A polar research institute sends survey parties across crevassed ice, where the first vehicle on a new route is the one at risk. It needs an unmanned, battery-driven snow rover that drives ahead, looks for crevasses and carries or tows instruments. Camp technicians with hand tools will look after it. Crews want the first rovers next season, so that their experience can shape the later ones.

The institute supplies the instruments: a stereo camera pair, a thermal camera, two downward laser scanners, a satellite antenna on a 5/8-11 survey thread, and a dish radio. The camp charges at 48 V. Ships and aircraft are loaded by crane, with slings from a spreader.

Anyone beside the rover must be able to stop it by hand, and its operator by radio. Its computer and radio stay on after a stop.

| Need | Target or limit |
|---|---|
| Volume | 3 a year |
| Size, ready to drive | 2.2 m long, 1.8 m wide, 1.9 m high at most |
| Mass with batteries | 350 kg |
| Electrical system | 48 V, 6.4 kW rated |
| Speed | 2.5 m/s |
| Endurance | 10 km of level snow in 2 hours |
| Load on top | 30 kg |
| Sledge | 50 kg |
| Slope, with load and sledge | 15 degrees |
| Pull on the hitch in recovery | 1,500 N |
| Ridge under one corner, the others still on the snow | 150 mm |
| Clearance under the body, standing | 250 mm |
| Ground pressure on firm snow | 20 kPa at most |
| Distance between scanners | 1.3 m at least |
| One battery, lifted by two people | 35 kg at most |
| Weather | -40 °C, drifting snow, IP65 |

**Design reasoning**

**What the snow and the turn ask**

I expect 396 kg, and 426 kg with the load on top: 4,180 N, or 1,045 N a corner. The 15 degree slope with the sledge makes 476 kg. With a snow drag of 0.2 of the weight, that takes 4,670 N × (0.26 + 0.19) = 2.1 kN of pull.

Turning on the spot is the harsher case. I allow 650 N of side force at each corner, about 0.6 of its load. This sizes the hubs, arms and track frames.

**Four small tracks**

Wheels would need 0.052 m² of contact each for 20 kPa. That means large, soft tyres, and rubber stiffens in the cold. Two long tracks press less on the snow, but tip over a ridge in one piece, and one lost belt ends the trip. I choose four short tracks, each with its own drive.

The belts are 280 mm wide. The outer road wheels of a unit stand 272 mm apart, so firm snow sees 4,180 N / (4 × 0.272 × 0.28 m²) = 13.7 kPa. The idler toward each end of the rover has its axle 240 mm up, above the top of a 150 mm ridge, so the belt can climb.

Steering is by speed difference. Steered tracks would spare the snow, but need four more pivots and actuators. The axles are 1,100 mm apart and the belts 1,260 mm, so a turn needs 650 × 550 / 630 = 567 N at each belt.

**Motors on the chassis**

A motor and gearbox weigh 14.8 kg. In the hub, that mass would hammer on every ridge, and its leads would flex in the cold. I stand each motor upright inside the frame, on a right-angle gearbox, and drive the hub through a telescopic Cardan shaft.

A 1.5 kW servo gives 4.8 Nm at 3,000 rpm. Through 20:1, with losses, that is 90 Nm at 150 rpm, and 180 Nm for short times. The sprocket has 16 teeth at 62.5 mm, so one turn moves a metre of belt: 2.5 m/s. Its cord radius is 159 mm, so four drives pull 4 × 90 / 0.159 = 2.26 kN. Turning on the spot takes 90 Nm for the scrub and 33 Nm for drag. That is above the rating, so it is a short-time duty.

The gearbox is rated for 200 Nm and the Cardan shaft for 400. A 5 Nm brake on each motor holds 100 Nm at the sprocket.

**Keeping every belt on the ground**

Side rockers would be simpler, but leave the body unsprung. I use double wishbones 285 mm long, with a shock absorber on the upper arm. They swing 10 degrees each way, about 48 mm at the hub. Equal, parallel arms keep the hub level, so both Cardan joints bend alike and the sprocket turns evenly. The joints reach 28 degrees at full droop.

Each track frame also pitches 15 degrees about its hub. At rated pull, 565 N × 0.35 m - 90 Nm leaves 108 Nm trying to tip it. A rod with two opposed springs resists this. At 12 N/mm each and 39 mm of travel they give 930 N on a lever of about 145 mm, 135 Nm. Plastic sleeves inside the springs are the hard stops. At full pitch, with a corner's whole load on its raised idler, springs and stop together must take 1,045 N × 0.323 m / 0.145 m = 2.3 kN. On the swivel's 26 mm reach that puts 150 MPa into its 16 mm pin. Stainless 303 yields from about 190 MPa, so to survive jolts the pin needs a stronger steel before release.

The hub shaft is heat-treated 42CrMo4. Its highest bending stress is in the 30 mm stub that carries the track frame: 650 N × 0.35 m + 1,045 N × 0.034 m = 263 Nm in a loaded turn gives 99 MPa, before the belt's tension and the notch at the shoulder, which still need a fatigue sum. Tapered bearings carry the shaft, so the gearbox carries no vehicle weight.

The track frame is welded from 3 mm steel plates. Thin webs tie them together, so that they resist the side force as one. The sprocket is HDPE, with windows to let snow out and steel sleeves round its screws, because clamped plastic creeps.

**A light frame and bolt-on corners**

The frame is 30 × 30 × 3 mm tube in 6061. Steel would be easier to mend, but the mass limit is already exceeded. If the two keel rails alone carried 237 kg spread between the axles, each would see 160 Nm, or 60 MPa. The deck frame shares this.

Each drive, suspension and track is built on one 12 mm corner plate. It hangs on two dowels and takes four M8 screws, with shims for the welded frame's error. Its towers also carry the lifting eyes, outboard of the cases.

**Warm batteries that two people can lift**

Two 4.3 kWh packs of 28 kg lie low in the middle, in 20 mm of foam. One large pack would need a hoist. They slide out on runners through a side hatch. At -40 °C, 2 m² of lining loses about 2 × 45 / 0.74 = 122 W with the packs at 5 °C; their heating mats give 150 W. The bare strip of wall round the hatch takes part of that margin, so it must be lined too.

**Instruments and wiring**

A welded rack carries the scanners 1,490 mm apart, with the camera box in its middle and a 5/8-11 stud for the satellite antenna. The mast puts the dish 1,570 mm up. Power electronics have their own case in front, cooled through its floor; the computer has the rear case. Two tubes under the rear case's lid take the load on top: 150 N on each, over 636 mm, gives 30 MPa.

Each motor has one power and one feedback lead, and neither crosses a moving joint. Each kind of circuit has a connector that fits no other. Five buttons and the radio open a safety relay, which cuts the drivers' torque and closes the brakes. Four are on the computer's case: one left, one right and two at the rear. From the front the rack and the other case bar the way to it, so the fifth stands in its own box on the rack.

**Making three a year**

Nothing justifies a mould. Tube is sawn and drilled, plate and sheet are laser cut, and round pieces are turned. Belts, wheels, drives, shocks and cases are bought, and the case ports are cut here. Pivot and bearing faces are finished after welding, because heat moves them. The HDPE belly plate has slots, since it shrinks by about one per cent in the cold.

**Putting it together and mending it**

The frame is welded first, then fitted with lamps, braking resistor and mast. The corners are built aside and bolted on, followed by rack, battery bay, cases and cameras. A motor lifts off its gearbox once its plugs, four screws and the clamp on its shaft are undone, but the rack leaves only 55 mm above the front ones, so there the whole corner comes off first. Belts are slackened with two nuts reached from the side. A battery change means 16 hatch screws, then two screws and two plugs on each pack, which is slow in mittens.

**Against the brief**

- Volume: met; no piece needs its own mould. Delivery next season isn't shown: I have to get the suppliers' lead times first.
- Size: met, 1,970 × 1,606 × 1,720 mm. The rack is wider than the tracks, so it touches a wall first.
- Mass: missed by about 46 kg; the estimate is still to be weighed. Leaving out one pack would save only 28 kg, 18 too few, and the other's 4.3 kWh would at best just cover a trip that now takes 4.4 kWh, so I ask the institute: can its crews, ships and aircraft take 396 kg? Without its yes, none is released above 350 kg, and I have to work out which parts can give up the 46 kg; the model has no such cut yet.
- Electrical system: met; four 1.5 kW motors and a 400 W converter make 6.4 kW, and the packs' fuses pass 2 × 175 A × 48 V = 16.8 kW. The camp's 48 V charger has its own socket.
- Speed: met; 3,000 rpm / 20 × 1 m a turn is 2.5 m/s, and level snow takes 33 of the 90 Nm.
- Endurance: to be tested. At 2.2 kW, two hours use 4.4 of 8.6 kWh. At full rating the packs last 1.3 hours.
- Load on top: to be tested. The bearers see only 30 MPa, but they hang from the plastic lid, whose edge passes the load to the case's walls in the cold.
- Sledge and slope: to be tested. The pull has only 7 per cent in hand at rated torque, and grip is unknown.
- Hitch: met; 1,500 N gives 34 MPa in its cross tube, whose welded ends yield at about 115 MPa.
- Ridge: to be tested. 150 mm across four equal springs takes 38 mm at each corner, of 48, but the shocks must be soft enough to keep the lighter corners down.
- Clearance: met, 280 mm at the corner plates. The suspension hangs lower toward the tracks.
- Ground pressure: 13.7 kPa if the corners share evenly; to be tested on scales.
- Scanners: met, 1,490 mm.
- Battery: met, 28 kg.
- Weather: to be tested, above all the heat balance and the seals.
- Stopping: met. With buttons on the left and rear alone, someone in front or on the right would have to walk round, so the front and the right each have a button in the same loop. The front one is 1.2 m up and 984 - 695 = 289 mm in from the tips of the tracks, the right one 770 - 384 = 386 mm in from the belts' outer edge, the rear pair 984 - 537 = 447 mm in from the tips, all within an arm's reach. Computer and radio are fed ahead of the drives' contactor, so they stay on.
- Lifting, and jolts on the frame's welds: to be tested, once I have worked out the eyes and towers with two slings taking all the weight, and the welds at their softened strength.

design.py (build123d, millimetres) builds the pieces and their assembly, and ends with product, the parts list, where each made piece names the folder of its shop programs. Its other words: bodies: what moves as one, the first standing still; joins: how the copies of a body hold; joints: a tree, each at 0 in the pose drawn; stops: copies that meet at the end of a range; loops: pins that close a linkage; couples: gears, screws, belts and cables; rolls: how it runs on the floor; springs: their two ends; cables: drawn only; order: each copy with the way it comes from, and how far; show: about six seconds of the product at work; along: threaded on before the wire is fixed; carries: the load of its use; yearly: how many are made in a year; spec: the ratings, loads, sizes and flows of such a product; drives: what moves each axis; tools: tool points with their payload. Part 1 of 6:

FILE: design.py
"""Four-track polar exploration rover. The nose points to -y, and +x is the rover's own left."""

import math
from collections import defaultdict
from contextlib import contextmanager
from functools import cache

from build123d import *


# ---------------------------------------------------------------- main sizes
WHEELBASE = 1100
TRACK_X = 630  # middle of the rover to the middle of a belt
HUB_Z = 350

# ---------------------------------------------------------------- frame
TUBE, TUBE_WALL = 30, 3
KEEL_Z, GUARD_Z, DECK_Z = 300, 420, 770  # underside of the keel, underside of the guard, top of the frame
SPINE_X, GUARD_X, BAY_X = 190, 280, 390  # half widths over the tubes
BAY_Y, END_Y = 365, 680  # half lengths over the tubes
RAIL_X, LOW_Z, TOP_Z = SPINE_X - TUBE / 2, KEEL_Z + TUBE / 2, DECK_Z - TUBE / 2
END_MID_Y, BAY_MID_X, BAY_MID_Y = END_Y - TUBE / 2, BAY_X - TUBE / 2, BAY_Y - TUBE / 2
TOP_RAIL_L = END_Y - TUBE - BAY_Y
TOP_RAIL_Y = BAY_Y + TOP_RAIL_L / 2
TIE_L, POST_L = 2 * (SPINE_X - TUBE), DECK_Z - KEEL_Z - 2 * TUBE
VENT_D, DRAIN_UP = 4, 8  # lets the air out of a tube that is welded shut, and the water: it is in the underside, or at the foot of a post
PANEL_T, PANEL_HOLE_D, PANEL_HOLE_AT = 3, 80, (70, 65)  # a shear panel between the keel rails takes each pair of tracks' push and pull
SLEEVE_D = 14  # crush sleeves in the rails
BELLY_T, BELLY_SCREWS_Y = 6, (-580, -185, 185, 580)
DECK_T, DECK_SCREW_PITCH, TONGUE_X, TONGUE_Y, TONGUE_SCREW_Y = 2.5, 280, 265, 525, 430  # its tongue is open between the top rails, for the heat sinks and the motors
HITCH_T, HITCH_BOLT_X, HITCH_REACH, HITCH_EYE_D = 8, 40, 75, 26
RESISTOR_Z, RESISTOR_L, RESISTOR_H, RESISTOR_T, RESISTOR_SCREW_Z = 410, 310, 80, 30, 25  # the braking resistor, in the open air between the rear posts
STOP_HOLE_D = 22.5  # IEC 60947-5-1 hole for a 22 mm button

# ---------------------------------------------------------------- battery bay
BOX_T, BOX_X, BOX_Y = 2, 358, 333
BOX_Z, BOX_H = KEEL_Z + TUBE, 426  # its rim sinks 6 into the foam under the deck
BOX_SCREW_Y = 300
GLAND_X, GLAND_Z = 280, 700
FOAM_T = 20
PACK_L, PACK_W, PACK_H, PACK_Y = 520, 280, 250, 146  # both packs lie across the rover, each with its handle at the hatch
PACK_TOE, PACK_TOE_T, PACK_GROOVE, PACK_SCREW_X = 30, 5, 4, 276
RUNNER_Y, RUNNER_T, RUNNER_H, RUNNER_FOOT, RUNNER_SCREWS_X = 100, 15, 34, 8, (-322, 0, 232)  # a pack slides out on two runners that stand above the hatch's lip
DRAIN_AT, DRAIN_THREAD_L = (300, 0), 10
HATCH_W, HATCH_H, HATCH_Z, HATCH_LAP = 592, 342, 531, 24  # the opening on the left side through which the packs are changed
HATCH_FOLD, HATCH_GASKET_T = 14, 2.5  # washers between hatch and tub let the sponge be squeezed by a third
NAME_PLATE_W, NAME_PLATE_H, NAME_PLATE_T, NAME_PLATE_Z = 300, 170, 1.5, 630

# ---------------------------------------------------------------- suspension; u runs from an axle toward its end of the rover
ARM_L, ARM_DROOP, ARM_SWING = 285, 10, 10
ARM_SPREAD, ARM_OUT_X = 180, 510
ARM_IN_X = ARM_OUT_X - ARM_L * math.cos(math.radians(ARM_DROOP))
ARM_IN_Z = HUB_Z + ARM_L * math.sin(math.radians(ARM_DROOP))  # midway between the two inner pivots
LEG_D, LEG_WALL, LEG_IN_U, LEG_OUT_U = 22, 2, 62, 33
BARREL_D, BARREL_WALL = 28, 5
PIN_D, PIN_HOLE = 16, 10.2  # a hollow pin, clamped endwise by an M10 bolt
BUSH_D, BUSH_L, BUSH_FLANGE_D, BUSH_FLANGE_T, END_PLAY = 20, 18, 24, 2, 0.2  # DIN 1850 V, 16 E7 x 20 r7
PLATE_T, PLATE_U, PLATE_Z, PLATE_BOLT_U = 12, 96, 280, 60
SHIM_T, DOWEL_D, DOWEL_L, DOWEL_OUT = 1, 10, 20, 9  # a corner hangs on two dowels; shims between plate and rails take up what the welded frame is out
PLATE_BACK_X = SPINE_X + SHIM_T
PLATE_X = PLATE_BACK_X + PLATE_T
RIB_T, RIB_U, EAR_R = 8, 82, 20
EAR_CUT, EAR_BACK, FORK_PLAY = 1, 17, 0.1  # the ribs' inner faces are milled once they are welded on, so that a pin slides in between them
PIN_FLANGE_D, PIN_FLANGE_T = 28, 2  # it spreads the bolt's clamp over the aluminium
TOWER_T, TOWER_FOOT_Z, TOWER_HOLE = 6, 590, (245, 725, 30)
LIFT_EYE, LIFT_EYE_D, LIFT_EAR_R = (410, 818), 26, 26  # outboard of the cases, so that slings from a spreader hang clear
SHOCK_TOP = (360, 775)
SHOCK_TAB_T, SHOCK_TAB_BACK, SHOCK_TAB_UP = 4, 70, 34  # from the upper arm's outer pivot, along and above the arm
SHOCK_EYE_W, SHOCK_GAP, SHOCK_BOLT = 20, 20.6, 10
TOWER_GAP = SHOCK_EYE_W + 1.2  # room for what two welded towers stray; the shock's bolt draws them onto its eye

# ---------------------------------------------------------------- drive
RATIO, DRIVE_RATED, DRIVE_PEAK = 20, 90, 180  # N m at the sprocket
DRIVE_X, DRIVE_Z = 95, 393  # where the motor's axis crosses the gearbox's output; a motor lifts off its gearbox inside the top rail
GEARBOX_W, GEARBOX_RISE, GEARBOX_PILOT_D, GEARBOX_BOLT = 120, 100, 80, 42
MOTOR_W, MOTOR_L, MOTOR_FLANGE_T, MOTOR_CAP_L = 130, 150, 12, 72
MOTOR_PILOT_D, MOTOR_PCD, MOTOR_SHAFT_D = 110, 145, 22  # 130 mm servo frame
MOTOR_POWER_Z, MOTOR_SIGNAL_Z, MOTOR_PLUG_OUT = 105, 55, 92
SHAFT_D, KEY_W, KEY_H, KEY_L, KEY_DEPTH = 25, 8, 7, 40, 4  # DIN 6885 A
FORK_D, FORK_L, FORK_THROAT = 50, 70, 24
FORK_SLIT, FORK_PINCH_Y, FORK_PINCH_SEAT, FORK_PINCH_Z = 2, 18.5, 6, (40, 58)  # a slit hub, clamped on its keyed shaft by two screws
CROSS_PIN_D, CROSS_W = 12, 32
CROSS_IN_X = PLATE_X - 4 + FORK_L

# ---------------------------------------------------------------- hub
HOUSING_X, HOUSING_L, HOUSING_W, HOUSING_H = 532, 64, 100, 112
CHEEK_T, CHEEK_SCREW_X, CHEEK_SCREW_Z = 6, 18, 44
CONE_BORE, CUP_D, CUP_W = 35, 72, 18.25  # ISO 355, 30207
SEAL_BORE, SEAL_W = 45, 8  # DIN 3760
WEAR_SLEEVE_L, LOCK_NUT_D, LOCK_NUT_T = 10, 30, 9  # KMK 6
WEAR_SLEEVE_X = HOUSING_X + SEAL_W - WEAR_SLEEVE_L
FORK_STOP_X = WEAR_SLEEVE_X - 10
CROSS_OUT_X = FORK_STOP_X - FORK_L
SHAFT_END_X = CROSS_OUT_X + FORK_THROAT + 1
FLANGE_D, FLANGE_T, HUB_PCD, HUB_PILOT_D = 130, 12, 110, 50
PIVOT_BORE, PIVOT_D, PIVOT_W, PIVOT_SPAN = 30, 62, 16, 58  # ISO 15, 6206
PIVOT_HOUSING_D, PIVOT_HOUSING_L, PIVOT_LIP, PIVOT_LIP_R = 75, 100, 4, 27.5
PIVOT_HOUSING_X = TRACK_X + 22
PIVOT_X = PIVOT_HOUSING_X + PIVOT_LIP
PIVOT_END_X = PIVOT_X + PIVOT_SPAN + PIVOT_W
CIRCLIP_T, CIRCLIP_GROOVE_D, CIRCLIP_GROOVE_W = 2, 65, 2.15  # DIN 472, 62
END_WASHER_D, END_WASHER_T = 38, 5

# ---------------------------------------------------------------- track unit; places are (u, z)
BELT_W, BELT_T, TREAD_H, TREAD_L, BELT_PITCH, BELT_PITCHES = 280, 10, 18, 16, 62.5, 32
BELT_CORD = 5  # the belt keeps its pitch at its cords, this far out from its inner face
LUG_W, LUG_H = 50, 22
SPROCKET_T, SPROCKET_TEETH, SPROCKET_WEB, SPROCKET_DISH_D = 40, 16, 20, 150  # a metre of belt a turn: 2.5 m/s at 150 rpm
SPROCKET_R = SPROCKET_TEETH * BELT_PITCH / (2 * math.pi) - BELT_CORD  # the rim, on which the belt lies
SPROCKET_HOLES, SPROCKET_WINDOW, SPROCKET_SPOKE, SPROCKET_WINDOW_R = 8, (86, 116), 20, 10  # windows between its spokes, from and to these radii
CLAMP_RING_T, LOBE_R, LOBE_WAIST, SPROCKET_SLEEVE_D = 4, 12, 37, 14  # hub flange and clamp ring have a lobe for each screw
IDLER_R, ROAD_R, WHEEL_W, WHEEL_GAP = 101, 60, 50, 68  # 14 or more between two tyres lets ice and grit through
ROAD_Z = TREAD_H + BELT_T + ROAD_R
LOW_IDLER, HIGH_IDLER = (-264, 138), (305, 240)
ROAD_WHEELS = [(u, ROAD_Z) for u in (-96, 40, 176)]
STRUTS = [(-130, 200), (175, 200)]
KEEL_GAP, KEEL_T, KEEL_EDGE, A_PLATE_W = 50, 3, 26, 106
STRUT_D, STRUT_WALL, WEB_T = 28, 4, 2  # webs across the plates take the side load of a skid turn
CAP_GRIP = 0.07  # a plastic cap is so much larger than its bore
AXLE_D, RACE_BORE, RACE_L, RACE_W = 22, 17, 30, 40  # RACE_W: middle of the belt to a wheel's inner race
SLACKEN, TAKE_UP = 20, 30  # the raised idler's travel, back for fitting a belt and on for a stretched one
TENSION_ROD_D, TENSION_ROD_L, ANCHOR_BACK, ANCHOR_T, ANCHOR_H = 12, 140, 126, 8, 32  # the nuts lie clear of the idlers, in a notch of both plates, for a spanner from the side
BLOCK_BACK, BLOCK_R, BLOCK_THREAD_L = 46, 17, 24  # the tension block carries the sliding axle over its whole width
SLIDE_PLAY, GUIDE_W, GUIDE_SCREWS_U, GUIDE_SCREW_Z = 0.5, KEEL_GAP - 0.5, (-28, 108), 76
PITCH_SWING = 15
STAY_X, STAY_D = 517, 10  # the anti-rotation arm
STAY_DROP, STAY_SPAN = HUB_Z - STRUTS[1][1], STRUTS[1][0]
ROD_END_L, ROD_END_W, JAM_NUT_T, SEAT_T = 43, 14, 5, 4
SWIVEL_D, SWIVEL_HEAD_W, SWIVEL_EYE_D, SWIVEL_SPIGOT, SWIVEL_REACH = 25, 12, 14, 6, 26
SWIVEL_W = SWIVEL_HEAD_W + 2 * SEAT_T  # over its two bushes
SPRING_D, SPRING_WIRE, SPRING_COILS, SPRING_FREE = 42, 5, 10, 154
SPRING_START = ROD_END_L + JAM_NUT_T + SEAT_T
SPRING_L = STAY_SPAN - SWIVEL_W / 2 - SPRING_START
STAY_START, STAY_END = ROD_END_L - 18, 2 * STAY_SPAN - SPRING_START + SEAT_T + 16

# ---------------------------------------------------------------- cases
MOUNT_D, MOUNT_H = 30, 15
O_RING, GASKET_T, SQUEEZED = 1.5, 1.5, 1.2  # O-rings and flat gaskets are squeezed by a fifth
CASE_Z, SEAM_Z, LID_Z = DECK_Z + DECK_T + MOUNT_H + SQUEEZED, 1020, 1120
CASE_WALL, CASE_RIB, CASE_RIM, CASE_RIM_T, LID_RIB, LATCH_W = 4, 18, 10, 10, 5, 44
MAIN_W, MAIN_L, MAIN_Y, MAIN_R = 704, 840, 85, 40
FRONT_W, FRONT_L, FRONT_Y, FRONT_R = 560, 150, -462, 20
MAIN_MOUNTS = [(x, y) for x in (-290, 290) for y in (-280, 300)]
FRONT_MOUNTS = [(x, FRONT_Y + y) for x in (-245, 245) for y in (-38, 38)]
SPACER_H, TRAY_T, FOOT_T = 9, 4, 4
TRAY_Z = CASE_Z + CASE_WALL + SPACER_H
COLD_W, COLD_L, COLD_T, COLD_Z = 524, 126, 5, CASE_Z + CASE_WALL + SQUEEZED  # the front tray is the drivers' cold plate: it shuts an opening in the case's floor
SINK_W, SINK_L, SINK_H, SINK_BASE, SINK_FINS, SINK_FIN_T = 142, 75, 80, 6, 15, 2  # two heat sinks hang from it in the wind
SINKS = [(s * 74, FRONT_Y + 12) for s in (-1, 1)]
CASE_PIN_D, HINGE_OUT, HINGE_R, LATCH_PIN, LATCH_BARB = 4, 25, 6, (9, -24), 0.6  # from the wall and the seam
BEARER_Y, BEARER_L, LASH_X, LASH_BASE_T, LASH_THREAD_L = 170, 676, 318, 4, 11  # two bearers in the main lid carry the payload, and four folding rings on them take its straps
POWER_THREAD, MOTOR_THREAD, SIGNAL_THREAD, PLUG_FLANGE = 32, 25, 16, 4
SHELLS = {POWER_THREAD: (30, 56, "Power socket nut", "Power O-ring"), MOTOR_THREAD: (23, 46, "Panel nut", "Panel O-ring"),  # by panel thread: coupling thread, length of the plug, nut, seal
          SIGNAL_THREAD: (12, 34, "Signal socket nut", "Signal O-ring")}
CODING = {  # each kind of circuit has a connector that mates with no other: panel thread, angle of its key
    "Power": (POWER_THREAD, 0), "Motor": (MOTOR_THREAD, 0), "Resistor": (MOTOR_THREAD, 120), "Charge": (MOTOR_THREAD, 240), "Signal": (SIGNAL_THREAD, 0), "Supply": (SIGNAL_THREAD, 45),
    "Control": (SIGNAL_THREAD, 90), "Pack": (SIGNAL_THREAD, 135), "Data": (SIGNAL_THREAD, 180), "Trunk": (SIGNAL_THREAD, 225), "Release": (SIGNAL_THREAD, 270), "Stop": (SIGNAL_THREAD, 315), "Antenna": (SIGNAL_THREAD, None)}
TOWER_AT, TOWER_SCREW, TOWER_D, TOWER_STEM, TOWER_BASE, TOWER_LENS = (250, 360), 19, 50, 100, 65, 55
BOARD_W, BOARD_L, BOARD_T, BOARD_EDGE, BOARD_AT, BOARD_LIFT = 160, 100, 1.6, 5, (-170, 70), 10

# ---------------------------------------------------------------- sensor rack
RACK_TUBE, RACK_WALL = 20, 2
RACK_X, RACK_POST_X, RACK_Z, RACK_TIE_Z, RACK_STAY_Z = 800, 240, 1150, 1005, 805
RACK_DEPTH = 80
RACK_SLEEVE_D = 10
RACK_Y = -END_MID_Y + RACK_DEPTH / 2
RACK_FOOT_X, RACK_UNDER_Z = RACK_POST_X + RACK_TUBE / 2, RACK_Z - RACK_TUBE / 2
RACK_STAY_RUN = RACK_UNDER_Z - RACK_STAY_Z  # at 45 degrees
RACK_TIE_L = RACK_TIE_Z - RACK_STAY_Z - RACK_TUBE / math.sqrt(2)
RACK_POST_L = RACK_UNDER_Z - DECK_Z - RACK_TUBE
ANTENNA_X, ANTENNA_STEM, STUB_X = 590, 85, -70
STOP_BOX_W, STOP_BOX_L, STOP_BOX_LEAD = 72, 76, 24  # the front stop button's box rests on both beams; its lead leaves beside the link
WEDGE_X, WEDGE_W, WEDGE_H, WEDGE_TILT, WEDGE_SCREW_X = 745, 100, 28, 20, 30
CAMERA_W, CAMERA_H, CAMERA_D, CAMERA_T, CAMERA_Z, CAMERA_Y = 250, 210, 140, 2, 945, -705
WINDOWS = [(-52, 36, 65), (52, 36, 65), (56, -50, 42)]  # across, up, diameter
WINDOW_T, WINDOW_LAP, COVER_FLANGE, COVER_SCREW_Z, IMAGER_SCREW = 3, 5, 25, 60, 15
SWITCH_AT, SWITCH_W, SWITCH_H, SWITCH_D = (-52, -50), 84, 50, 30  # the cameras' own Ethernet switch
TILT_T, TILT_X, TILT_Z, TILT_LOCK, TILT_RANGE, TILT_SCREW_X = 3, 62, 817, 26, 15, 46
LAMP_X, LAMP_Z, LAMP_D = 125, 515, 70
NOSE_CAMERA_Z, NOSE_CAMERA_D, NOSE_CAMERA_SCREW_X = 675, 95, 56
HUB_BOX_X, HUB_BOX_Z, HUB_BOX_W, HUB_BOX_H, HUB_BOX_D, HUB_BOX_SCREW = -58, 590, 110, 66, 30, 14

# ---------------------------------------------------------------- mast
MAST_Y, MAST_D, MAST_WALL, MAST_FOOT_Z = END_Y + 30, 40, 3, 535
MAST_TIE_Z, CLAMP_W, CLAMP_T, CLAMP_BOLT_X, CLAMP_SLIT, CLAMP_EAR, CLAMP_PINCH_Y = 560, 94, 15, 37, 5, 18, 32
COUPLER_Z, COUPLER_L, COUPLER_D, COUPLER_TOP_D, COUPLER_SOCKET, COUPLER_BOLT = 1110, 200, 80, 50, 95, 45
TOPMAST_D, TOPMAST_WALL, MAST_TOP_Z = 32, 2, 1680
DISH_D, DISH_Z = 185, 1570

# ---------------------------------------------------------------- cables
PACK_D, CORE_D, MOTOR_D = 15, 11, 9  # a battery lead of 35 mm2 cores outside and inside a case, 3 x 6 mm2 thin-wall
TRUNK_D, SIGNAL_D, THIN_D = 8, 6, 4  # power with data pairs, multicore, thin multicore
DECK_LEADS = {"resistor": (220, MOTOR_D), "power": (236, MOTOR_D), "signal": (252, SIGNAL_D)}  # where the leads of the braking resistor and the rear motors cross the deck
SADDLE_T, SADDLE_W, TIE_W, TIE_T = 3, 16, 4.8, 1.2

# ---------------------------------------------------------------- threads: clearance hole, pitch, nut across flats
CLEAR = {3: 3.4, 4: 4.5, 5: 5.5, 6: 6.6, 8: 9, 10: 10.5, 12: 13}
PITCH = {3: 0.5, 4: 0.7, 5: 0.8, 6: 1, 8: 1.25, 10: 1.5, 12: 1.75}
FLATS = {4: 7, 5: 8, 6: 10, 8: 13, 10: 16, 12: 18}
RIVET_NUT = {5: (7, 12), 6: (9, 15)}  # hole and length of a small-head blind rivet nut
LEAD_IN = 0.5
EDGE_BREAK = 0.3  # on the open cut edges of plates that are too large to tumble
PRESS = 0.02  # interference of a bearing's seat: m6 on a shaft, N7 in a housing

PX, NX, PY, NY, PZ, NZ = (1, 0, 0), (-1, 0, 0), (0, 1, 0), (0, -1, 0), (0, 0, 1), (0, 0, -1)
BOTH = (-1, 1)
STANDING = (Align.CENTER, Align.CENTER, Align.MIN)


# ================================================================ features that many pieces share
def rod(at, along, d, length, mode=Mode.ADD):
    """A cylinder in the piece that is being built."""
    with Locations(Plane(origin=at, z_dir=along)):
        Cylinder(d / 2, length, align=STANDING, mode=mode)


def hole(at, along, d, depth, mouth=0.0):
    """A plain hole; mouth: the width of its 90 degree countersink."""
    rod(at, along, d, depth, Mode.SUBTRACT)
    if mouth:
        with Locations(Plane(origin=at, z_dir=along)):
            Cone(mouth / 2, d / 2, (mouth - d) / 2, align=STANDING, mode=Mode.SUBTRACT)


def blind_thread(at, along, d, depth):
    """A tapped hole, drilled three pitches deeper than its thread."""
    core, drilled = (d - PITCH[d]) / 2, depth + 3 * PITCH[d]
    hole(at, along, d, depth)
    hole(at, along, 2 * core, drilled)
    with Locations(Plane(origin=Vector(at) + Vector(along) * drilled, z_dir=along)):
        Cone(core, 0, core / math.tan(math.radians(59)), align=STANDING, mode=Mode.SUBTRACT)


def block(x, y, z, mode=Mode.ADD):
    """A box between two values on each axis."""
    with Locations((sum(x) / 2, sum(y) / 2, sum(z) / 2)):
        Box(abs(x[1] - x[0]), abs(y[1] - y[0]), abs(z[1] - z[0]), mode=mode)


def outline(points, plane=Plane.XZ):
    """A closed polygon as a sketch; on Plane.XZ its points are (radius, height) for a revolve about z."""
    with BuildSketch(plane) as sketch:
        with BuildLine():
            Polyline(*points, close=True)
        make_face()
    return sketch.sketch


def ring_profile(bore, outside, length, edge=LEAD_IN):
    """The section of a ring with all four edges broken."""
    a, b = bore / 2, outside / 2
    return [(a + edge, 0), (b - edge, 0), (b, edge), (b, length - edge), (b - edge, length), (a + edge, length), (a, length - edge), (a, edge)]


def band(circles):
    """The lines and arcs of a taut band round circles (x, y, r), anticlockwise; it passes inside a negative r, and r = 0 is a corner."""
    runs = []
    for (x0, y0, r0), (x1, y1, r1) in zip(circles, circles[1:] + circles[:1]):
        heading = math.atan2(y1 - y0, x1 - x0) - math.asin((r1 - r0) / math.hypot(x1 - x0, y1 - y0))
        out = Vector(math.sin(heading), -math.cos(heading))
        runs.append((Vector(x0, y0) + out * r0, Vector(x1, y1) + out * r1))
    edges = []
    for (a, b), (c, _) in zip(runs, runs[1:] + runs[:1]):
        edges.append(Edge.make_line(a, b))
        if (c - b).length > 1e-6:
            edges.append(Edge.make_tangent_arc(b, b - a, c))
    return edges


def rounded(circles):
    """The face inside a band."""
    return Face(Wire(band(circles)))


def polar(r, degrees):
    return r * math.cos(math.radians(degrees)), r * math.sin(math.radians(degrees))


def sign(value):
    return 1 if value > 0 else -1


def corners(x, y):
    return [(i * x, j * y) for i in BOTH for j in BOTH]


def round_holes(points, d):
    """Round holes in the sketch that is being drawn."""
    with Locations(*points):
        Circle(d / 2, mode=Mode.SUBTRACT)


def square_bar(length, size=TUBE, wall=TUBE_WALL):
    """Square tube along x, about its middle."""
    Box(length, size, size)
    Box(length, size - 2 * wall, size - 2 * wall, mode=Mode.SUBTRACT)


def wall_holes(places, side, d, through=False, size=TUBE):
    """Holes in the wall of a square tube that faces side, or right through it."""
    for x in places:
        hole(Vector(x, 0, 0) + Vector(side) * size / 2, -Vector(side), d, size if through else size / 2)


def rivet_nut_holes(places, side, d, size=TUBE):
    """Lightly countersunk, so that the nuts lie flush."""
    for x in places:
        hole(Vector(x, 0, 0) + Vector(side) * size / 2, -Vector(side), RIVET_NUT[d][0], size / 2, mouth=RIVET_NUT[d][0] + 2 * LEAD_IN)


def sleeve_holes(places, side, sleeve, d, size=TUBE):
    """A crush sleeve goes in from that side, and its screw on through the far wall."""
    wall_holes(places, side, sleeve + 0.25, size=size)
    wall_holes(places, -Vector(side), CLEAR[d], size=size)


def round_tube(d, wall, length):
    """Round tube standing on z = 0."""
    Cylinder(d / 2, length, align=STANDING)
    Cylinder(d / 2 - wall, length, align=STANDING, mode=Mode.SUBTRACT)


def hexagon(flats, z, height, mode=Mode.ADD):
    extrude(outline([polar(flats / math.sqrt(3), 60 * k) for k in range(6)], Plane.XY.offset(z)), height, dir=PZ, mode=mode)


def folded(width, height, t, plane):
    """The section of a channel folded with an inside radius of t: its back on y = 0, its legs rising to height."""
    w = width / 2
    return plane * rounded([(-w + 2 * t, 2 * t, 2 * t), (w - 2 * t, 2 * t, 2 * t), (w, height, 0), (w - t, height, 0), (w - 2 * t, 2 * t, -t), (-w + 2 * t, 2 * t, -t), (-w + t, height, 0), (-w, height, 0)])


# ================================================================ frame: 6061 square tube, TIG welded


DOWEL_HOLE = DOWEL_D + 0.2


def corner_holes(axle):
    """A corner plate's screws and its dowel, about that place on a rail whose +y is the inner side."""
    sleeve_holes([axle + s * PLATE_BOLT_U for s in BOTH], PY, SLEEVE_D, 8)
    wall_holes([axle], NY, DOWEL_HOLE)


def make_keel_rail():
    """+y is the inner side."""
    with BuildPart() as rail:
        square_bar(2 * END_Y)
        for s in BOTH:
            corner_holes(s * WHEELBASE / 2)
        rivet_nut_holes(BELLY_SCREWS_Y, NZ, 5)
        rivet_nut_holes((-BOX_SCREW_Y, BOX_SCREW_Y), PZ, 5)
        wall_holes((-END_MID_Y, END_MID_Y), NZ, VENT_D)
    return rail.part


def make_top_rail():
    """+x points to the end of the rover, +y is the inner side; it is turned over for the other hand."""
    with BuildPart() as rail:
        square_bar(TOP_RAIL_L)
        corner_holes(WHEELBASE / 2 - TOP_RAIL_Y)
        for side in (PZ, NZ):
            rivet_nut_holes([TONGUE_SCREW_Y - TOP_RAIL_Y], side, 5)
            rivet_nut_holes([END_MID_Y - RACK_DEPTH - TOP_RAIL_Y], side, 6)
    return rail.part


def make_shear_panel():
    with BuildPart() as panel:
        with BuildSketch() as plan:
            Rectangle(TIE_L, TOP_RAIL_L)
            chamfer(plan.vertices(), 10)
            round_holes(corners(*PANEL_HOLE_AT), PANEL_HOLE_D)
        extrude(amount=PANEL_T)
    return panel.part


def vented_tube(length, size=TUBE, wall=TUBE_WALL, upright=False):
    """An upright one has its foot toward -x."""
    with BuildPart() as tube:
        square_bar(length, size, wall)
        wall_holes([DRAIN_UP - length / 2 if upright else 0], NZ, VENT_D, size=size)
    return tube.part


def make_keel_tie():
    return vented_tube(TIE_L)


def make_outrigger():
    return vented_tube(BAY_X - TUBE - SPINE_X)


def make_sill():
    return vented_tube(2 * BAY_Y)


def make_bay_post():
    return vented_tube(POST_L, upright=True)


def make_stub_post():
    return vented_tube(GUARD_Z - KEEL_Z - TUBE, upright=True)


def make_guard_post():
    return vented_tube(DECK_Z - GUARD_Z - 2 * TUBE, upright=True)


def make_side_beam():
    with BuildPart() as beam:
        square_bar(2 * BAY_Y)
        wall_holes([DECK_SCREW_PITCH / 2], NZ, VENT_D)
        rivet_nut_holes((-DECK_SCREW_PITCH, 0, DECK_SCREW_PITCH), PZ, 5)
    return beam.part


def make_bay_beam():
    with BuildPart() as beam:
        square_bar(2 * (BAY_X - TUBE))
        wall_holes([DECK_SCREW_PITCH / 2], NZ, VENT_D)
        rivet_nut_holes((-DECK_SCREW_PITCH, 0, DECK_SCREW_PITCH), PZ, 5)
    return beam.part


def make_guard_sill():
    with BuildPart() as sill:
        square_bar(2 * GUARD_X)
        wall_holes([0], NZ, VENT_D)
        sleeve_holes((-LAMP_X, LAMP_X), NZ, SLEEVE_D, 8)
        rivet_nut_holes([HUB_BOX_X + s * HUB_BOX_SCREW for s in BOTH], PZ, 5)
    return sill.part


def make_guard_beam():
    with BuildPart() as beam:
        square_bar(2 * GUARD_X)
        wall_holes([2 * NOSE_CAMERA_SCREW_X], NZ, VENT_D)
        rivet_nut_holes((-RAIL_X, RAIL_X), PZ, 6)
        rivet_nut_holes((-NOSE_CAMERA_SCREW_X, NOSE_CAMERA_SCREW_X), NZ, 5)
    return beam.part


def make_rear_post():
    """+x points up, +z to the rear."""
    with BuildPart() as post:
        square_bar(POST_L)
        wall_holes([DRAIN_UP - POST_L / 2], NZ, VENT_D)
        rivet_nut_holes([RESISTOR_Z + s * RESISTOR_SCREW_Z - (KEEL_Z + DECK_Z) / 2 for s in BOTH], NZ, 5)
    return post.part


def make_rear_beam():
    with BuildPart() as beam:
        square_bar(2 * SPINE_X)
        wall_holes([0], NZ, VENT_D)
        rivet_nut_holes((-CLAMP_BOLT_X, CLAMP_BOLT_X), PY, 6)
    return beam.part


def make_mast_tie():
    with BuildPart() as tie:
        square_bar(TIE_L)
        wall_holes([0], NZ, VENT_D)
        rivet_nut_holes((-CLAMP_BOLT_X, CLAMP_BOLT_X), PY, 6)
    return tie.part


def make_hitch_tie():
    with BuildPart() as tie:
        square_bar(TIE_L)
        wall_holes([3 * HITCH_BOLT_X], NZ, VENT_D)
        sleeve_holes((-HITCH_BOLT_X, HITCH_BOLT_X), PZ, SLEEVE_D, 8)
    return tie.part


CRUSH_SLEEVE = ring_profile(8.5, SLEEVE_D, TUBE - TUBE_WALL, 0.3)


def make_crush_sleeve():
    with BuildPart() as sleeve:
        revolve(outline(CRUSH_SLEEVE), Axis.Z)
    return sleeve.part


def make_hitch():
    with BuildPart() as hitch:
        with BuildSketch():
            add(rounded([(-HITCH_BOLT_X, 0, 15), (HITCH_BOLT_X, 0, 15), (0, HITCH_REACH, HITCH_EYE_D)]))
            round_holes([(s * HITCH_BOLT_X, 0) for s in BOTH], CLEAR[8])
            round_holes([(0, HITCH_REACH)], HITCH_EYE_D)
        extrude(amount=HITCH_T)
    return hitch.part


BELLY_SCREWS = [(s * RAIL_X, y) for s in BOTH for y in BELLY_SCREWS_Y]
BELLY_SLOT_W, BELLY_RECESS_W, BELLY_RECESS = 6, 10, 3
BELLY_SLOTS = [[tuple(Vector(at) + Vector(at).normalized() * out)[:2] for out in (-1.5, 6.5)] for at in BELLY_SCREWS]  # the plate shrinks toward its middle by 1 per cent at -40 C


def make_belly_plate():
    """+z faces the snow."""
    with BuildPart() as plate:
        with BuildSketch():
            RectangleRounded(2 * SPINE_X - 2, 2 * (END_Y - TUBE) - 10, 15)
        extrude(amount=BELLY_T)
        for width, depth in ((BELLY_SLOT_W, BELLY_T), (BELLY_RECESS_W, BELLY_RECESS)):
            with BuildSketch(Plane.XY.offset(BELLY_T)):
                add([rounded([(*end, width / 2) for end in slot]) for slot in BELLY_SLOTS])
            extrude(amount=-depth, mode=Mode.SUBTRACT)
    return plate.part


DECK_SCREWS = [*((s * BAY_MID_X, k * DECK_SCREW_PITCH) for s in BOTH for k in (-1, 0, 1)), *((k * DECK_SCREW_PITCH, s * BAY_MID_Y) for s in BOTH for k in (-1, 0, 1)),
               *((s * RAIL_X, -TONGUE_SCREW_Y) for s in BOTH)]
CLINCH_HOLE = {5: 6.4, 6: 8.7}


def make_deck():
    with BuildPart() as deck:
        with BuildSketch() as plan:
            Rectangle(2 * BAY_X, 2 * BAY_Y)
            with Locations(*[(s * (TONGUE_X + TIE_L / 2) / 2, -TONGUE_Y / 2) for s in BOTH]):
                Rectangle(TONGUE_X - TIE_L / 2, TONGUE_Y)
            fillet(plan.vertices(), 8)
            round_holes(DECK_SCREWS, CLEAR[5])
            round_holes(MAIN_MOUNTS + FRONT_MOUNTS, CLINCH_HOLE[6])
        extrude(amount=DECK_T)
    return deck.part


def make_cable_saddle():
    """In the rover's x; a deck screw holds it over the leads that cross the deck."""
    (inner, _), *_, (outer, _) = DECK_LEADS.values()
    with BuildPart() as saddle:
        block((inner - 10, DECK_SCREW_PITCH + 8), (-SADDLE_W / 2, SADDLE_W / 2), (0, SADDLE_T))
        block((inner - 10, outer + 10), (-SADDLE_W / 2, SADDLE_W / 2), (0, MOTOR_D + SADDLE_T))
        for x, d in DECK_LEADS.values():
            extrude(Plane.XZ * rounded([(x, -1, d / 2), (x, d / 2, d / 2)]), SADDLE_W, both=True, mode=Mode.SUBTRACT)
        hole((DECK_SCREW_PITCH, 0, 0), PZ, CLEAR[5], SADDLE_T)
    return saddle.part


def make_braking_resistor():
    """Its back lies on z = 0; its lead leaves from the middle of its ribbed face."""
    with BuildPart() as resistor:
        with BuildSketch():
            RectangleRounded(2 * SPINE_X, RESISTOR_H, 6)
            round_holes(corners(RAIL_X, RESISTOR_SCREW_Z), CLEAR[5])
        extrude(amount=3)
        Box(RESISTOR_L, RESISTOR_H, RESISTOR_T, align=STANDING)
        with Locations(*[(0, s * y, RESISTOR_T) for s in BOTH for y in (14, 23, 32)]):
            Box(RESISTOR_L, 5, 12, mode=Mode.SUBTRACT)
    return resistor.part


# ================================================================ battery bay
BOX_SCREWS = corners(RAIL_X, BOX_SCREW_Y)
RUNNERS_Y = [s * PACK_Y + k * RUNNER_Y for s, k in corners(1, 1)]
RUNNER_SCREWS, PACK_SCREWS = [(x, y) for y in RUNNERS_Y for x in RUNNER_SCREWS_X], [(PACK_SCREW_X, y) for y in RUNNERS_Y]
NAME_PLATE_SCREWS = corners(NAME_PLATE_W / 2 - 12, NAME_PLATE_H / 2 - 12)
HATCH_SCREWS = [(i * (HATCH_W + HATCH_LAP) / 10, j * (HATCH_H + HATCH_LAP) / 6) for i in range(-5, 6, 2) for j in range(-3, 4, 2) if abs(i) == 5 or abs(j) == 3]
ROOM_X, ROOM_Y = BOX_X - BOX_T, BOX_Y - BOX_T
LINING_H, LINING_Z = DECK_Z - BOX_Z - BOX_T - 2 * FOAM_T, (DECK_Z + BOX_Z + BOX_T) / 2


def make_battery_tub():
    with BuildPart() as tub:
        extrude(folded(2 * BOX_X, BOX_H, BOX_T, Plane.XZ), ROOM_Y, both=True)
        for x, y in BOX_SCREWS:
            hole((x, y, 0), PZ, CLEAR[5], BOX_T)
        for x, y in RUNNER_SCREWS + PACK_SCREWS:
            hole((x, y, 0), PZ, CLINCH_HOLE[6], BOX_T)
        hole((*DRAIN_AT, 0), PZ, SIGNAL_THREAD + 0.5, BOX_T)
        for y, z in NAME_PLATE_SCREWS:
            hole((-BOX_X, y, NAME_PLATE_Z - BOX_Z + z), PX, CLINCH_HOLE[5], BOX_T)
        with BuildSketch(Plane((ROOM_X, 0, HATCH_Z - BOX_Z), x_dir=PY, z_dir=PX)):
            RectangleRounded(HATCH_W, HATCH_H, 12)
            with Locations(*HATCH_SCREWS):
                Circle(CLINCH_HOLE[5] / 2)
        extrude(amount=BOX_T, mode=Mode.SUBTRACT)
    return tub.part


def make_hatch():
    """A shallow pan; its inner face lies on y = 0."""
    t, width, height = BOX_T, HATCH_W + 2 * HATCH_LAP, HATCH_H + 2 * HATCH_LAP
    with BuildPart() as hatch:
        extrude(folded(width + 4 * t, HATCH_FOLD, t, Plane.XY), height / 2, both=True)
        extrude(folded(height + 4 * t, HATCH_FOLD, t, Plane.ZY), width / 2, both=True)
        for x, z in HATCH_SCREWS:
            hole((x, 0, z), PY, CLEAR[5], t)
    return hatch.part


def make_hatch_gasket():
    with BuildPart() as gasket:
        with BuildSketch():
            RectangleRounded(HATCH_W + 2 * HATCH_LAP, HATCH_H + 2 * HATCH_LAP, 6)
            RectangleRounded(HATCH_W, HATCH_H, 12, mode=Mode.SUBTRACT)
            round_holes(HATCH_SCREWS, WASHERS[6][1] + 0.5)
        extrude(amount=HATCH_GASKET_T)
    return gasket.part


RUNNER_ENDS = (RUNNER_SCREWS_X[0] - 10, ROOM_X - 12)


def make_pack_runner():
    """In the rover's x, and up from the floor: a hook for the pack's toe, wells for its own screws, and a ramp at the hatch."""
    (far, near), toe, throat = RUNNER_ENDS, -PACK_L / 2 - PACK_TOE - 1, PACK_TOE_T + 0.4
    hook = RUNNER_H + throat
    with BuildPart() as runner:
        with BuildSketch():
            add(rounded([(far, 0, 0), (near, 0, 0), (near, RUNNER_H - 5, 0), (near - 25, RUNNER_H, 0), (toe, RUNNER_H + throat / 2, -throat / 2), (toe + 10, hook, 0), (toe + 16, hook + 3, 0), (toe + 16, hook + 12, 0),
                         (toe - 16, hook + 12, 0), (far + 22, RUNNER_FOOT + 3, -3), (far, RUNNER_FOOT, 0)]))
            with Locations(*[(x, RUNNER_FOOT + RUNNER_H / 2) for x in RUNNER_SCREWS_X[1:]]):
                RectangleRounded(18, RUNNER_H, 3, mode=Mode.SUBTRACT)
        extrude(amount=RUNNER_T / 2, both=True)
        for x in (*RUNNER_SCREWS_X, PACK_SCREW_X):
            hole((x, 0, 0), PY, CLEAR[6], RUNNER_H)
    return runner.part


def make_drain_plug():
    """It lets water out and air through, but no snow in."""
    with BuildPart() as drain:
        hexagon(SIGNAL_THREAD + 9, 0, PLUG_FLANGE)
        o_ring_groove(SIGNAL_THREAD, 1)
        rod((0, 0, PLUG_FLANGE), PZ, 20, 8)
        rod((0, 0, 0), NZ, SIGNAL_THREAD, DRAIN_THREAD_L)
        hole((0, 0, -DRAIN_THREAD_L), PZ, 8, DRAIN_THREAD_L + 6)
    return drain.part


def make_hatch_lining():
    with BuildPart() as foam:
        with BuildSketch():
            RectangleRounded(HATCH_W - 4, HATCH_H - 4, 10)
        extrude(amount=FOAM_T)
    return foam.part


def box_end(thread):
    with BuildPart() as wall:
        with BuildSketch():
            add(rounded([(-BOX_X + 2 * BOX_T, 2 * BOX_T, 2 * BOX_T), (BOX_X - 2 * BOX_T, 2 * BOX_T, 2 * BOX_T), (BOX_X, BOX_H, 0), (-BOX_X, BOX_H, 0)]))
            round_holes([(s * GLAND_X, GLAND_Z - BOX_Z) for s in BOTH], thread + 0.5)
        extrude(amount=BOX_T / 2, both=True)
    return wall.part


def make_battery_front_wall():
    return box_end(POWER_THREAD)


def make_battery_rear_wall():
    return box_end(SIGNAL_THREAD)


def make_name_plate():
    with BuildPart() as plate:
        with BuildSketch():
            RectangleRounded(NAME_PLATE_W, NAME_PLATE_H, 8)
            round_holes(NAME_PLATE_SCREWS, CLEAR[5])
        extrude(amount=NAME_PLATE_T)
    return plate.part


def make_floor_lining():
    with BuildPart() as foam:
        with BuildSketch():
            Rectangle(2 * ROOM_X - 4, 2 * ROOM_Y - 2)
            with Locations(*[(sum(RUNNER_ENDS) / 2, y) for y in RUNNERS_Y]):
                Rectangle(RUNNER_ENDS[1] - RUNNER_ENDS[0] + 2, RUNNER_T + 1, mode=Mode.SUBTRACT)
            round_holes(BOX_SCREWS, 20)
            round_holes([DRAIN_AT], 34)
        extrude(amount=FOAM_T)
    return foam.part


def make_side_lining():
    with BuildPart() as foam:
        with BuildSketch():
            Rectangle(2 * ROOM_Y - 2, LINING_H)
            round_holes([(y, z + NAME_PLATE_Z - LINING_Z) for y, z in NAME_PLATE_SCREWS], 20)
        extrude(amount=FOAM_T)
    return foam.part


def make_end_lining():
    with BuildPart() as foam:
        with BuildSketch():
            Rectangle(2 * (ROOM_X - FOAM_T), LINING_H)
            round_holes([(s * GLAND_X, GLAND_Z - LINING_Z) for s in BOTH], 52)
        extrude(amount=FOAM_T)
    return foam.part


def make_top_lining():
    with BuildPart() as foam:
        with BuildSketch():
            Rectangle(2 * BOX_X + 2, 2 * BOX_Y + 2)
            round_holes(MAIN_MOUNTS, 20)
        extrude(amount=FOAM_T)
    return foam.part


PACK_TOP, PACK_PLUG_X, PACK_PLUG_H = PACK_H - PACK_GROOVE, 215, 24
PACK_PLUG_Y = {"power": -70, "signal": 70}


def make_battery_pack():
    """It rests on its runners at z = 0; +x is toward the hatch."""
    end = PACK_L / 2
    with BuildPart() as pack:
        with BuildSketch(Plane.XY.offset(-PACK_GROOVE)):
            RectangleRounded(PACK_L, PACK_W, 15)
        extrude(amount=PACK_H)
        fillet(pack.faces().sort_by(Axis.Z)[-1].edges(), 8)
        block((-end - PACK_TOE, end + PACK_TOE), (-RUNNER_Y - 20, RUNNER_Y + 20), (0, PACK_TOE_T))
        for s in BOTH:
            block((-end, end), (s * RUNNER_Y - RUNNER_T / 2 - 1, s * RUNNER_Y + RUNNER_T / 2 + 1), (-PACK_GROOVE, 0), Mode.SUBTRACT)
            hole((PACK_SCREW_X, s * RUNNER_Y, 0), PZ, CLEAR[6], PACK_TOE_T)
            block((s * 150 - 8, s * 150 + 8), (-60, 60), (PACK_TOP, PACK_TOP + 36))  # carrying handles
            block((s * 150 - 8, s * 150 + 8), (-48, 48), (PACK_TOP, PACK_TOP + 26), Mode.SUBTRACT)
        block((end, end + 50), (-70, 70), (90, 106))  # the handle that draws it out
        block((end, end + 38), (-58, 58), (90, 106), Mode.SUBTRACT)
        for y, d in zip(PACK_PLUG_Y.values(), (40, 20)):
            rod((PACK_PLUG_X, y, PACK_TOP), PZ, d, PACK_PLUG_H)
    return pack.part


# ================================================================ corner plate: 6061, TIG welded
PLATE_BOLTS = [(s * PLATE_BOLT_U, z - DRIVE_Z) for s in BOTH for z in (LOW_Z, TOP_Z)]
PLATE_DOWELS = [(0, z - DRIVE_Z) for z in (LOW_Z, TOP_Z)]
PLATE_WINDOW = (54, 675, 50, 100)  # u, z, width, height; where the towers stiffen the plate


def make_corner_plate():
    """About the gearbox's output; +y is up."""
    u, z, width, height = PLATE_WINDOW
    with BuildPart() as plate:
        with BuildSketch():
            with Locations((0, (PLATE_Z + DECK_Z) / 2 - DRIVE_Z)):
                RectangleRounded(2 * PLATE_U, DECK_Z - PLATE_Z, 8)
            with Locations(*[(s * u, z - DRIVE_Z) for s in BOTH]):
                RectangleRounded(width, height, 20, mode=Mode.SUBTRACT)
            round_holes(corners(GEARBOX_BOLT, GEARBOX_BOLT), CLEAR[8])
            round_holes(PLATE_BOLTS, 8)
            round_holes(PLATE_DOWELS, DOWEL_D)
        extrude(amount=PLATE_T)
        hole((0, 0, 0), PZ, GEARBOX_PILOT_D, PLATE_T, mouth=GEARBOX_PILOT_D + 2 * LEAD_IN)
    return plate.part


def make_pivot_rib(faced=True):
    """About the point midway between the arms' inner pivots; +z faces the arms."""
    half, foot = ARM_SPREAD / 2, PLATE_X - ARM_IN_X
    with BuildPart() as rib:
        with BuildSketch():
            add(rounded([(foot, -half - 24, 0), (0, -half, EAR_R), (36, -half + 55, -40), (36, half - 55, -40), (0, half, EAR_R), (foot, half + 24, 0)]))
            round_holes([(0, -half), (0, half)], PIN_HOLE)
        extrude(amount=RIB_T / 2, both=True)
        if faced:
            block((-EAR_BACK, 2 * EAR_R), (-ARM_SPREAD, ARM_SPREAD), (RIB_T / 2 - EAR_CUT, RIB_T), Mode.SUBTRACT)
    return rib.part


def make_corner_shim():
    """It hangs on a dowel, between corner plate and rail."""
    with BuildPart() as shim:
        with BuildSketch():
            RectangleRounded(2 * PLATE_BOLT_U + 40, TUBE - 2, 3)
            round_holes([(s * PLATE_BOLT_U, 0) for s in BOTH], CLEAR[8])
            round_holes([(0, 0)], DOWEL_HOLE)
        extrude(amount=SHIM_T)
    return shim.part


def make_shock_tower():
    """In the rover's x and z."""
    with BuildPart() as tower:
        with BuildSketch():
            add(rounded([(PLATE_X, TOWER_FOOT_Z, 0), (PLATE_X + 12, TOWER_FOOT_Z, 0), (335, 690, -55), (*SHOCK_TOP, 17), (*LIFT_EYE, LIFT_EAR_R), (300, DECK_Z + 50, -40), (PLATE_X, DECK_Z - 2, 0)]))
            round_holes([TOWER_HOLE[:2]], TOWER_HOLE[2])
            round_holes([SHOCK_TOP], CLEAR[SHOCK_BOLT])
            round_holes([LIFT_EYE], LIFT_EYE_D)
        extrude(amount=TOWER_T / 2, both=True)
    return tower.part


# ================================================================ wishbones: S355 tube, TIG welded
INNER_PIN_L, OUTER_PIN_L = RIB_U + EAR_CUT - FORK_PLAY / 2, HOUSING_W - 2 * FORK_PLAY  # two inner pins meet in the middle of their barrel
INNER_BARREL_L = 2 * (INNER_PIN_L - PIN_FLANGE_T - BUSH_FLANGE_T - END_PLAY)
OUTER_BARREL_L = OUTER_PIN_L - 2 * (BUSH_FLANGE_T + END_PLAY)
LEG_VENTS = [INNER_BARREL_L / 2 + s * (LEG_IN_U - 5) for s in BOTH]  # the legs breathe into the inner barrel while they are welded, and have no hole to the weather
LEG_SPLAY = math.degrees(math.atan2(LEG_IN_U - LEG_OUT_U, ARM_L))
LEG_SPAN = math.hypot(ARM_L, LEG_IN_U - LEG_OUT_U)
LEG_SHORT = 7  # a leg is sawn this far short of each pivot, and then coped


def barrel(length, vents=()):
    with BuildPart() as tube:
        round_tube(BARREL_D, (BARREL_D - BUSH_D) / 2, length)
        for z in vents:
            hole((0, 0, z), PX, VENT_D, BARREL_D)
        hole((0, 0, 0), PZ, BUSH_D, 1, mouth=BUSH_D + 2 * LEAD_IN)
        hole((0, 0, length), NZ, BUSH_D, 1, mouth=BUSH_D + 2 * LEAD_IN)
    return tube.part


def make_inner_barrel():
    return barrel(INNER_BARREL_L, LEG_VENTS)


def make_outer_barrel():
    return barrel(OUTER_BARREL_L)


def make_arm_leg():
    """Along x from the inner pivot, coped to both barrels."""
    pivot = Vector(-math.sin(math.radians(LEG_SPLAY)), 0, math.cos(math.radians(LEG_SPLAY)))
    with BuildPart() as leg:
        rod((LEG_SHORT, 0, 0), PX, LEG_D, LEG_SPAN - 2 * LEG_SHORT)
        hole((0, 0, 0), PX, LEG_D - 2 * LEG_WALL, LEG_SPAN)
        for x in (0, LEG_SPAN):
            hole(Vector(x, 0, 0) - pivot * LEG_D, pivot, BARREL_D, 2 * LEG_D)
    return leg.part


def make_shock_tab():
    """About the upper arm's outer pivot; +x points out along the arm."""
    with BuildPart() as tab:
        with BuildSketch():
            add(rounded([(0, 0, 20), (-SHOCK_TAB_BACK, SHOCK_TAB_UP, 14)]))
            round_holes([(0, 0)], BARREL_D + 0.3)
            round_holes([(-SHOCK_TAB_BACK, SHOCK_TAB_UP)], CLEAR[SHOCK_BOLT])
        extrude(amount=SHOCK_TAB_T / 2, both=True)
    return tab.part


INNER_PIN = [(CLEAR[10] / 2 + LEAD_IN, 0), (PIN_FLANGE_D / 2 - 1, 0), (PIN_FLANGE_D / 2, 1), (PIN_FLANGE_D / 2, PIN_FLANGE_T), (PIN_D / 2, PIN_FLANGE_T), (PIN_D / 2, INNER_PIN_L - 0.3), (PIN_D / 2 - 0.3, INNER_PIN_L),
             (CLEAR[10] / 2 + 0.3, INNER_PIN_L), (CLEAR[10] / 2, INNER_PIN_L - 0.3), (CLEAR[10] / 2, LEAD_IN)]
OUTER_PIN = ring_profile(CLEAR[10], PIN_D, OUTER_PIN_L)


def make_inner_pin():
    with BuildPart() as pin:
        revolve(outline(INNER_PIN), Axis.Z)
    return pin.part


def make_outer_pin():
    with BuildPart() as pin:
        revolve(outline(OUTER_PIN), Axis.Z)
    return pin.part

def make_pivot_bush():
    """Its flange lies under z = 0."""
    bore, seat = (PIN_D + 0.04) / 2, (BUSH_D + 0.04) / 2
    with BuildPart() as bush:
        revolve(outline([(bore, -BUSH_FLANGE_T), (BUSH_FLANGE_D / 2, -BUSH_FLANGE_T), (BUSH_FLANGE_D / 2, 0), (seat, 0), (seat, BUSH_L - LEAD_IN), (seat - LEAD_IN, BUSH_L), (bore, BUSH_L)]), Axis.Z)
    return bush.part


# ================================================================ shock absorber
def shock_foot(swing=0.0):
    """The lower eye's x and z, with the arms swung up by so many degrees."""
    c, s = polar(1, swing - ARM_DROOP)
    along = ARM_L - SHOCK_TAB_BACK
    return ARM_IN_X + along * c - SHOCK_TAB_UP * s, ARM_IN_Z + ARM_SPREAD / 2 + along * s + SHOCK_TAB_UP * c


SHOCK_L = math.dist(SHOCK_TOP, shock_foot())
SHOCK_BUMP, SHOCK_REBOUND = SHOCK_L - math.dist(SHOCK_TOP, shock_foot(ARM_SWING)), math.dist(SHOCK_TOP, shock_foot(-ARM_SWING)) - SHOCK_L
SHOCK_BODY_L, SHOCK_ROD_D, SHOCK_BORE, SHOCK_GLAND, SHOCK_PISTON = 215, 30, 40, 45, 25
SHOCK_PISTON_AT = SHOCK_BODY_L - SHOCK_GLAND - SHOCK_REBOUND - SHOCK_PISTON  # from the upper eye


def shock_eye(reach):
    rod((0, -SHOCK_EYE_W / 2, 0), PY, 26, SHOCK_EYE_W)
    block((-10, 10), (-SHOCK_EYE_W / 2 + 2, SHOCK_EYE_W / 2 - 2), (0, reach))
    hole((0, -SHOCK_EYE_W / 2, 0), PY, SHOCK_BOLT + 0.1, SHOCK_EYE_W)


def make_shock_body():
    """From the upper eye down +z; the reservoir stands out toward +x."""
    roof, floor = SHOCK_PISTON_AT - SHOCK_BUMP, SHOCK_BODY_L - SHOCK_GLAND
    with BuildPart() as body:
        revolve(outline([(0, 34), (18, 34), (25, 41), (25, 90), (23, 92), (23, SHOCK_BODY_L - 5), (19, SHOCK_BODY_L), (SHOCK_ROD_D / 2 + 0.05, SHOCK_BODY_L), (SHOCK_ROD_D / 2 + 0.05, floor),
                         (SHOCK_BORE / 2, floor), (SHOCK_BORE / 2, roof), (0, roof)]), Axis.Z)
        shock_eye(36)
        block((15, 50), (-9, 9), (40, 62))
        rod((50, 0, 36), PZ, 36, 90)
        rod((50, 0, 26), PZ, 16, 10)
    return body.part


def make_shock_rod():
    """From the lower eye up +z."""
    top = SHOCK_L - SHOCK_PISTON_AT
    with BuildPart() as piston:
        revolve(outline([(0, 26), (SHOCK_ROD_D / 2 - 3, 26), (SHOCK_ROD_D / 2, 29), (SHOCK_ROD_D / 2, top - SHOCK_PISTON), (SHOCK_BORE / 2 - 0.05, top - SHOCK_PISTON), (SHOCK_BORE / 2 - 0.05, top), (0, top)]), Axis.Z)
        shock_eye(28)
    return piston.part


# ================================================================ motor and gearbox; the motor stands on z = 0 with its shaft down and its sockets toward +x
MOTOR_BOLTS = [polar(MOTOR_PCD / 2, 45 + 90 * k) for k in range(4)]
MOTOR_SHAFT_L, MOTOR_TAIL_D, MOTOR_BORE, MOTOR_SHIELD = 50, 15, 112, 22
GEARBOX_FACE = PLATE_BACK_X - DRIVE_X


def make_motor_housing():
    with BuildPart() as housing:
        with BuildSketch():
            RectangleRounded(MOTOR_W, MOTOR_W, 8)
            round_holes(MOTOR_BOLTS, CLEAR[8])
        extrude(amount=MOTOR_FLANGE_T)
        with BuildSketch(Plane.XY.offset(MOTOR_FLANGE_T)) as section:
            Rectangle(MOTOR_W - 4, MOTOR_W - 4)
            chamfer(section.vertices(), 37)
        extrude(amount=MOTOR_L - MOTOR_FLANGE_T)
        rod((0, 0, 0), NZ, MOTOR_PILOT_D - 0.04, 5)
        rod((MOTOR_W / 2 - 3, 0, MOTOR_POWER_Z), PX, 28, MOTOR_PLUG_OUT - MOTOR_W / 2 + 3)
        rod((MOTOR_W / 2 - 3, 0, MOTOR_SIGNAL_Z), PX, 20, MOTOR_PLUG_OUT - MOTOR_W / 2 + 3)
        hole((0, 0, MOTOR_SHIELD), PZ, MOTOR_BORE, MOTOR_L - 2 * MOTOR_SHIELD)
        hole((0, 0, -5), PZ, 25.1, MOTOR_L + 5)
    return housing.part


def make_motor_stator():
    with BuildPart() as stator:
        revolve(outline([(36, 28), (50, 28), (50, 40), (MOTOR_BORE / 2, 40), (MOTOR_BORE / 2, 110), (50, 110), (50, 122), (36, 122), (36, 110), (33, 110), (33, 40), (36, 40)]), Axis.Z)
    return stator.part


def make_motor_rotor():
    with BuildPart() as rotor:
        revolve(outline([(0, -MOTOR_SHAFT_L), (MOTOR_SHAFT_D / 2 - 1, -MOTOR_SHAFT_L), (MOTOR_SHAFT_D / 2, 1 - MOTOR_SHAFT_L), (MOTOR_SHAFT_D / 2, -5), (12.5, -5), (12.5, MOTOR_SHIELD + 0.1), (16, MOTOR_SHIELD + 0.1),
                         (16, 40), (32.3, 40), (32.3, 110), (16, 110), (16, MOTOR_L - MOTOR_SHIELD - 0.1), (12.5, MOTOR_L - MOTOR_SHIELD - 0.1), (12.5, MOTOR_L), (MOTOR_TAIL_D / 2, MOTOR_L),
                         (MOTOR_TAIL_D / 2, MOTOR_L + 26), (34, MOTOR_L + 26), (34, MOTOR_L + 31), (4, MOTOR_L + 31), (4, MOTOR_L + 55), (0, MOTOR_L + 55)]), Axis.Z)  # with the brake's friction disc
        block((8, MOTOR_SHAFT_D / 2 + 2.5), (-3, 3), (4 - MOTOR_SHAFT_L, -14))  # key 6 x 6, DIN 6885
    return rotor.part


def make_motor_brake():
    with BuildPart() as brake:
        revolve(outline([(12, 0), (46, 0), (46, 38), (12, 38), (12, 31.2), (38, 31.2), (38, 25.8), (12, 25.8)]), Axis.Z)
    return brake.part


def make_motor_encoder():
    with BuildPart() as encoder:
        revolve(outline([(4.1, 0), (28, 0), (28, 3), (22, 3), (22, 22), (20, 24), (0, 24), (0, 18), (4.1, 18)]), Axis.Z)
    return encoder.part


def make_motor_cap():
    with BuildPart() as cap:
        revolve(outline([(53, 0), (58, 0), (58, MOTOR_CAP_L - 8), (50, MOTOR_CAP_L), (0, MOTOR_CAP_L), (0, MOTOR_CAP_L - 3), (49, MOTOR_CAP_L - 3), (53, MOTOR_CAP_L - 8)]), Axis.Z)
    return cap.part


def make_gearbox_case():
    """About the crossing of its axes: the output along +x, the motor on top."""
    half = GEARBOX_W / 2
    with BuildPart() as case:
        with BuildSketch(Plane.YZ.offset(-half)):
            RectangleRounded(GEARBOX_W, GEARBOX_W, 12)
        extrude(amount=half + GEARBOX_FACE)
        rod((GEARBOX_FACE, 0, 0), PX, GEARBOX_PILOT_D - 0.04, 6)
        rod((0, 0, half), PZ, 86, GEARBOX_RISE - half)
        with BuildSketch(Plane.XY.offset(GEARBOX_RISE - 18)):
            RectangleRounded(MOTOR_W, MOTOR_W, 8)
            round_holes(MOTOR_BOLTS, 8)
        extrude(amount=18)
        hole((0, 0, GEARBOX_RISE), NZ, MOTOR_PILOT_D, 6, mouth=MOTOR_PILOT_D + 1)
        hole((0, 0, GEARBOX_RISE), NZ, 40.1, GEARBOX_RISE)
        hole((-35, 0, 0), PX, 90.2, 90.2)
        hole((0, 0, 0), PX, 35.1, GEARBOX_FACE + 6)
        for y, z in corners(GEARBOX_BOLT, GEARBOX_BOLT):
            hole((GEARBOX_FACE, y, z), NX, 8, 18)
    return case.part


def make_gearbox_input():
    with BuildPart() as hub:
        rod((0, 0, 45.2), PZ, 40, GEARBOX_RISE - 45.2 - 8)
        hole((0, 0, GEARBOX_RISE - 8), NZ, MOTOR_SHAFT_D, MOTOR_SHAFT_L - 7, mouth=MOTOR_SHAFT_D + 1)
        block((8, MOTOR_SHAFT_D / 2 + 2.8), (-3, 3), (GEARBOX_RISE - MOTOR_SHAFT_L, GEARBOX_RISE), Mode.SUBTRACT)
    return hub.part
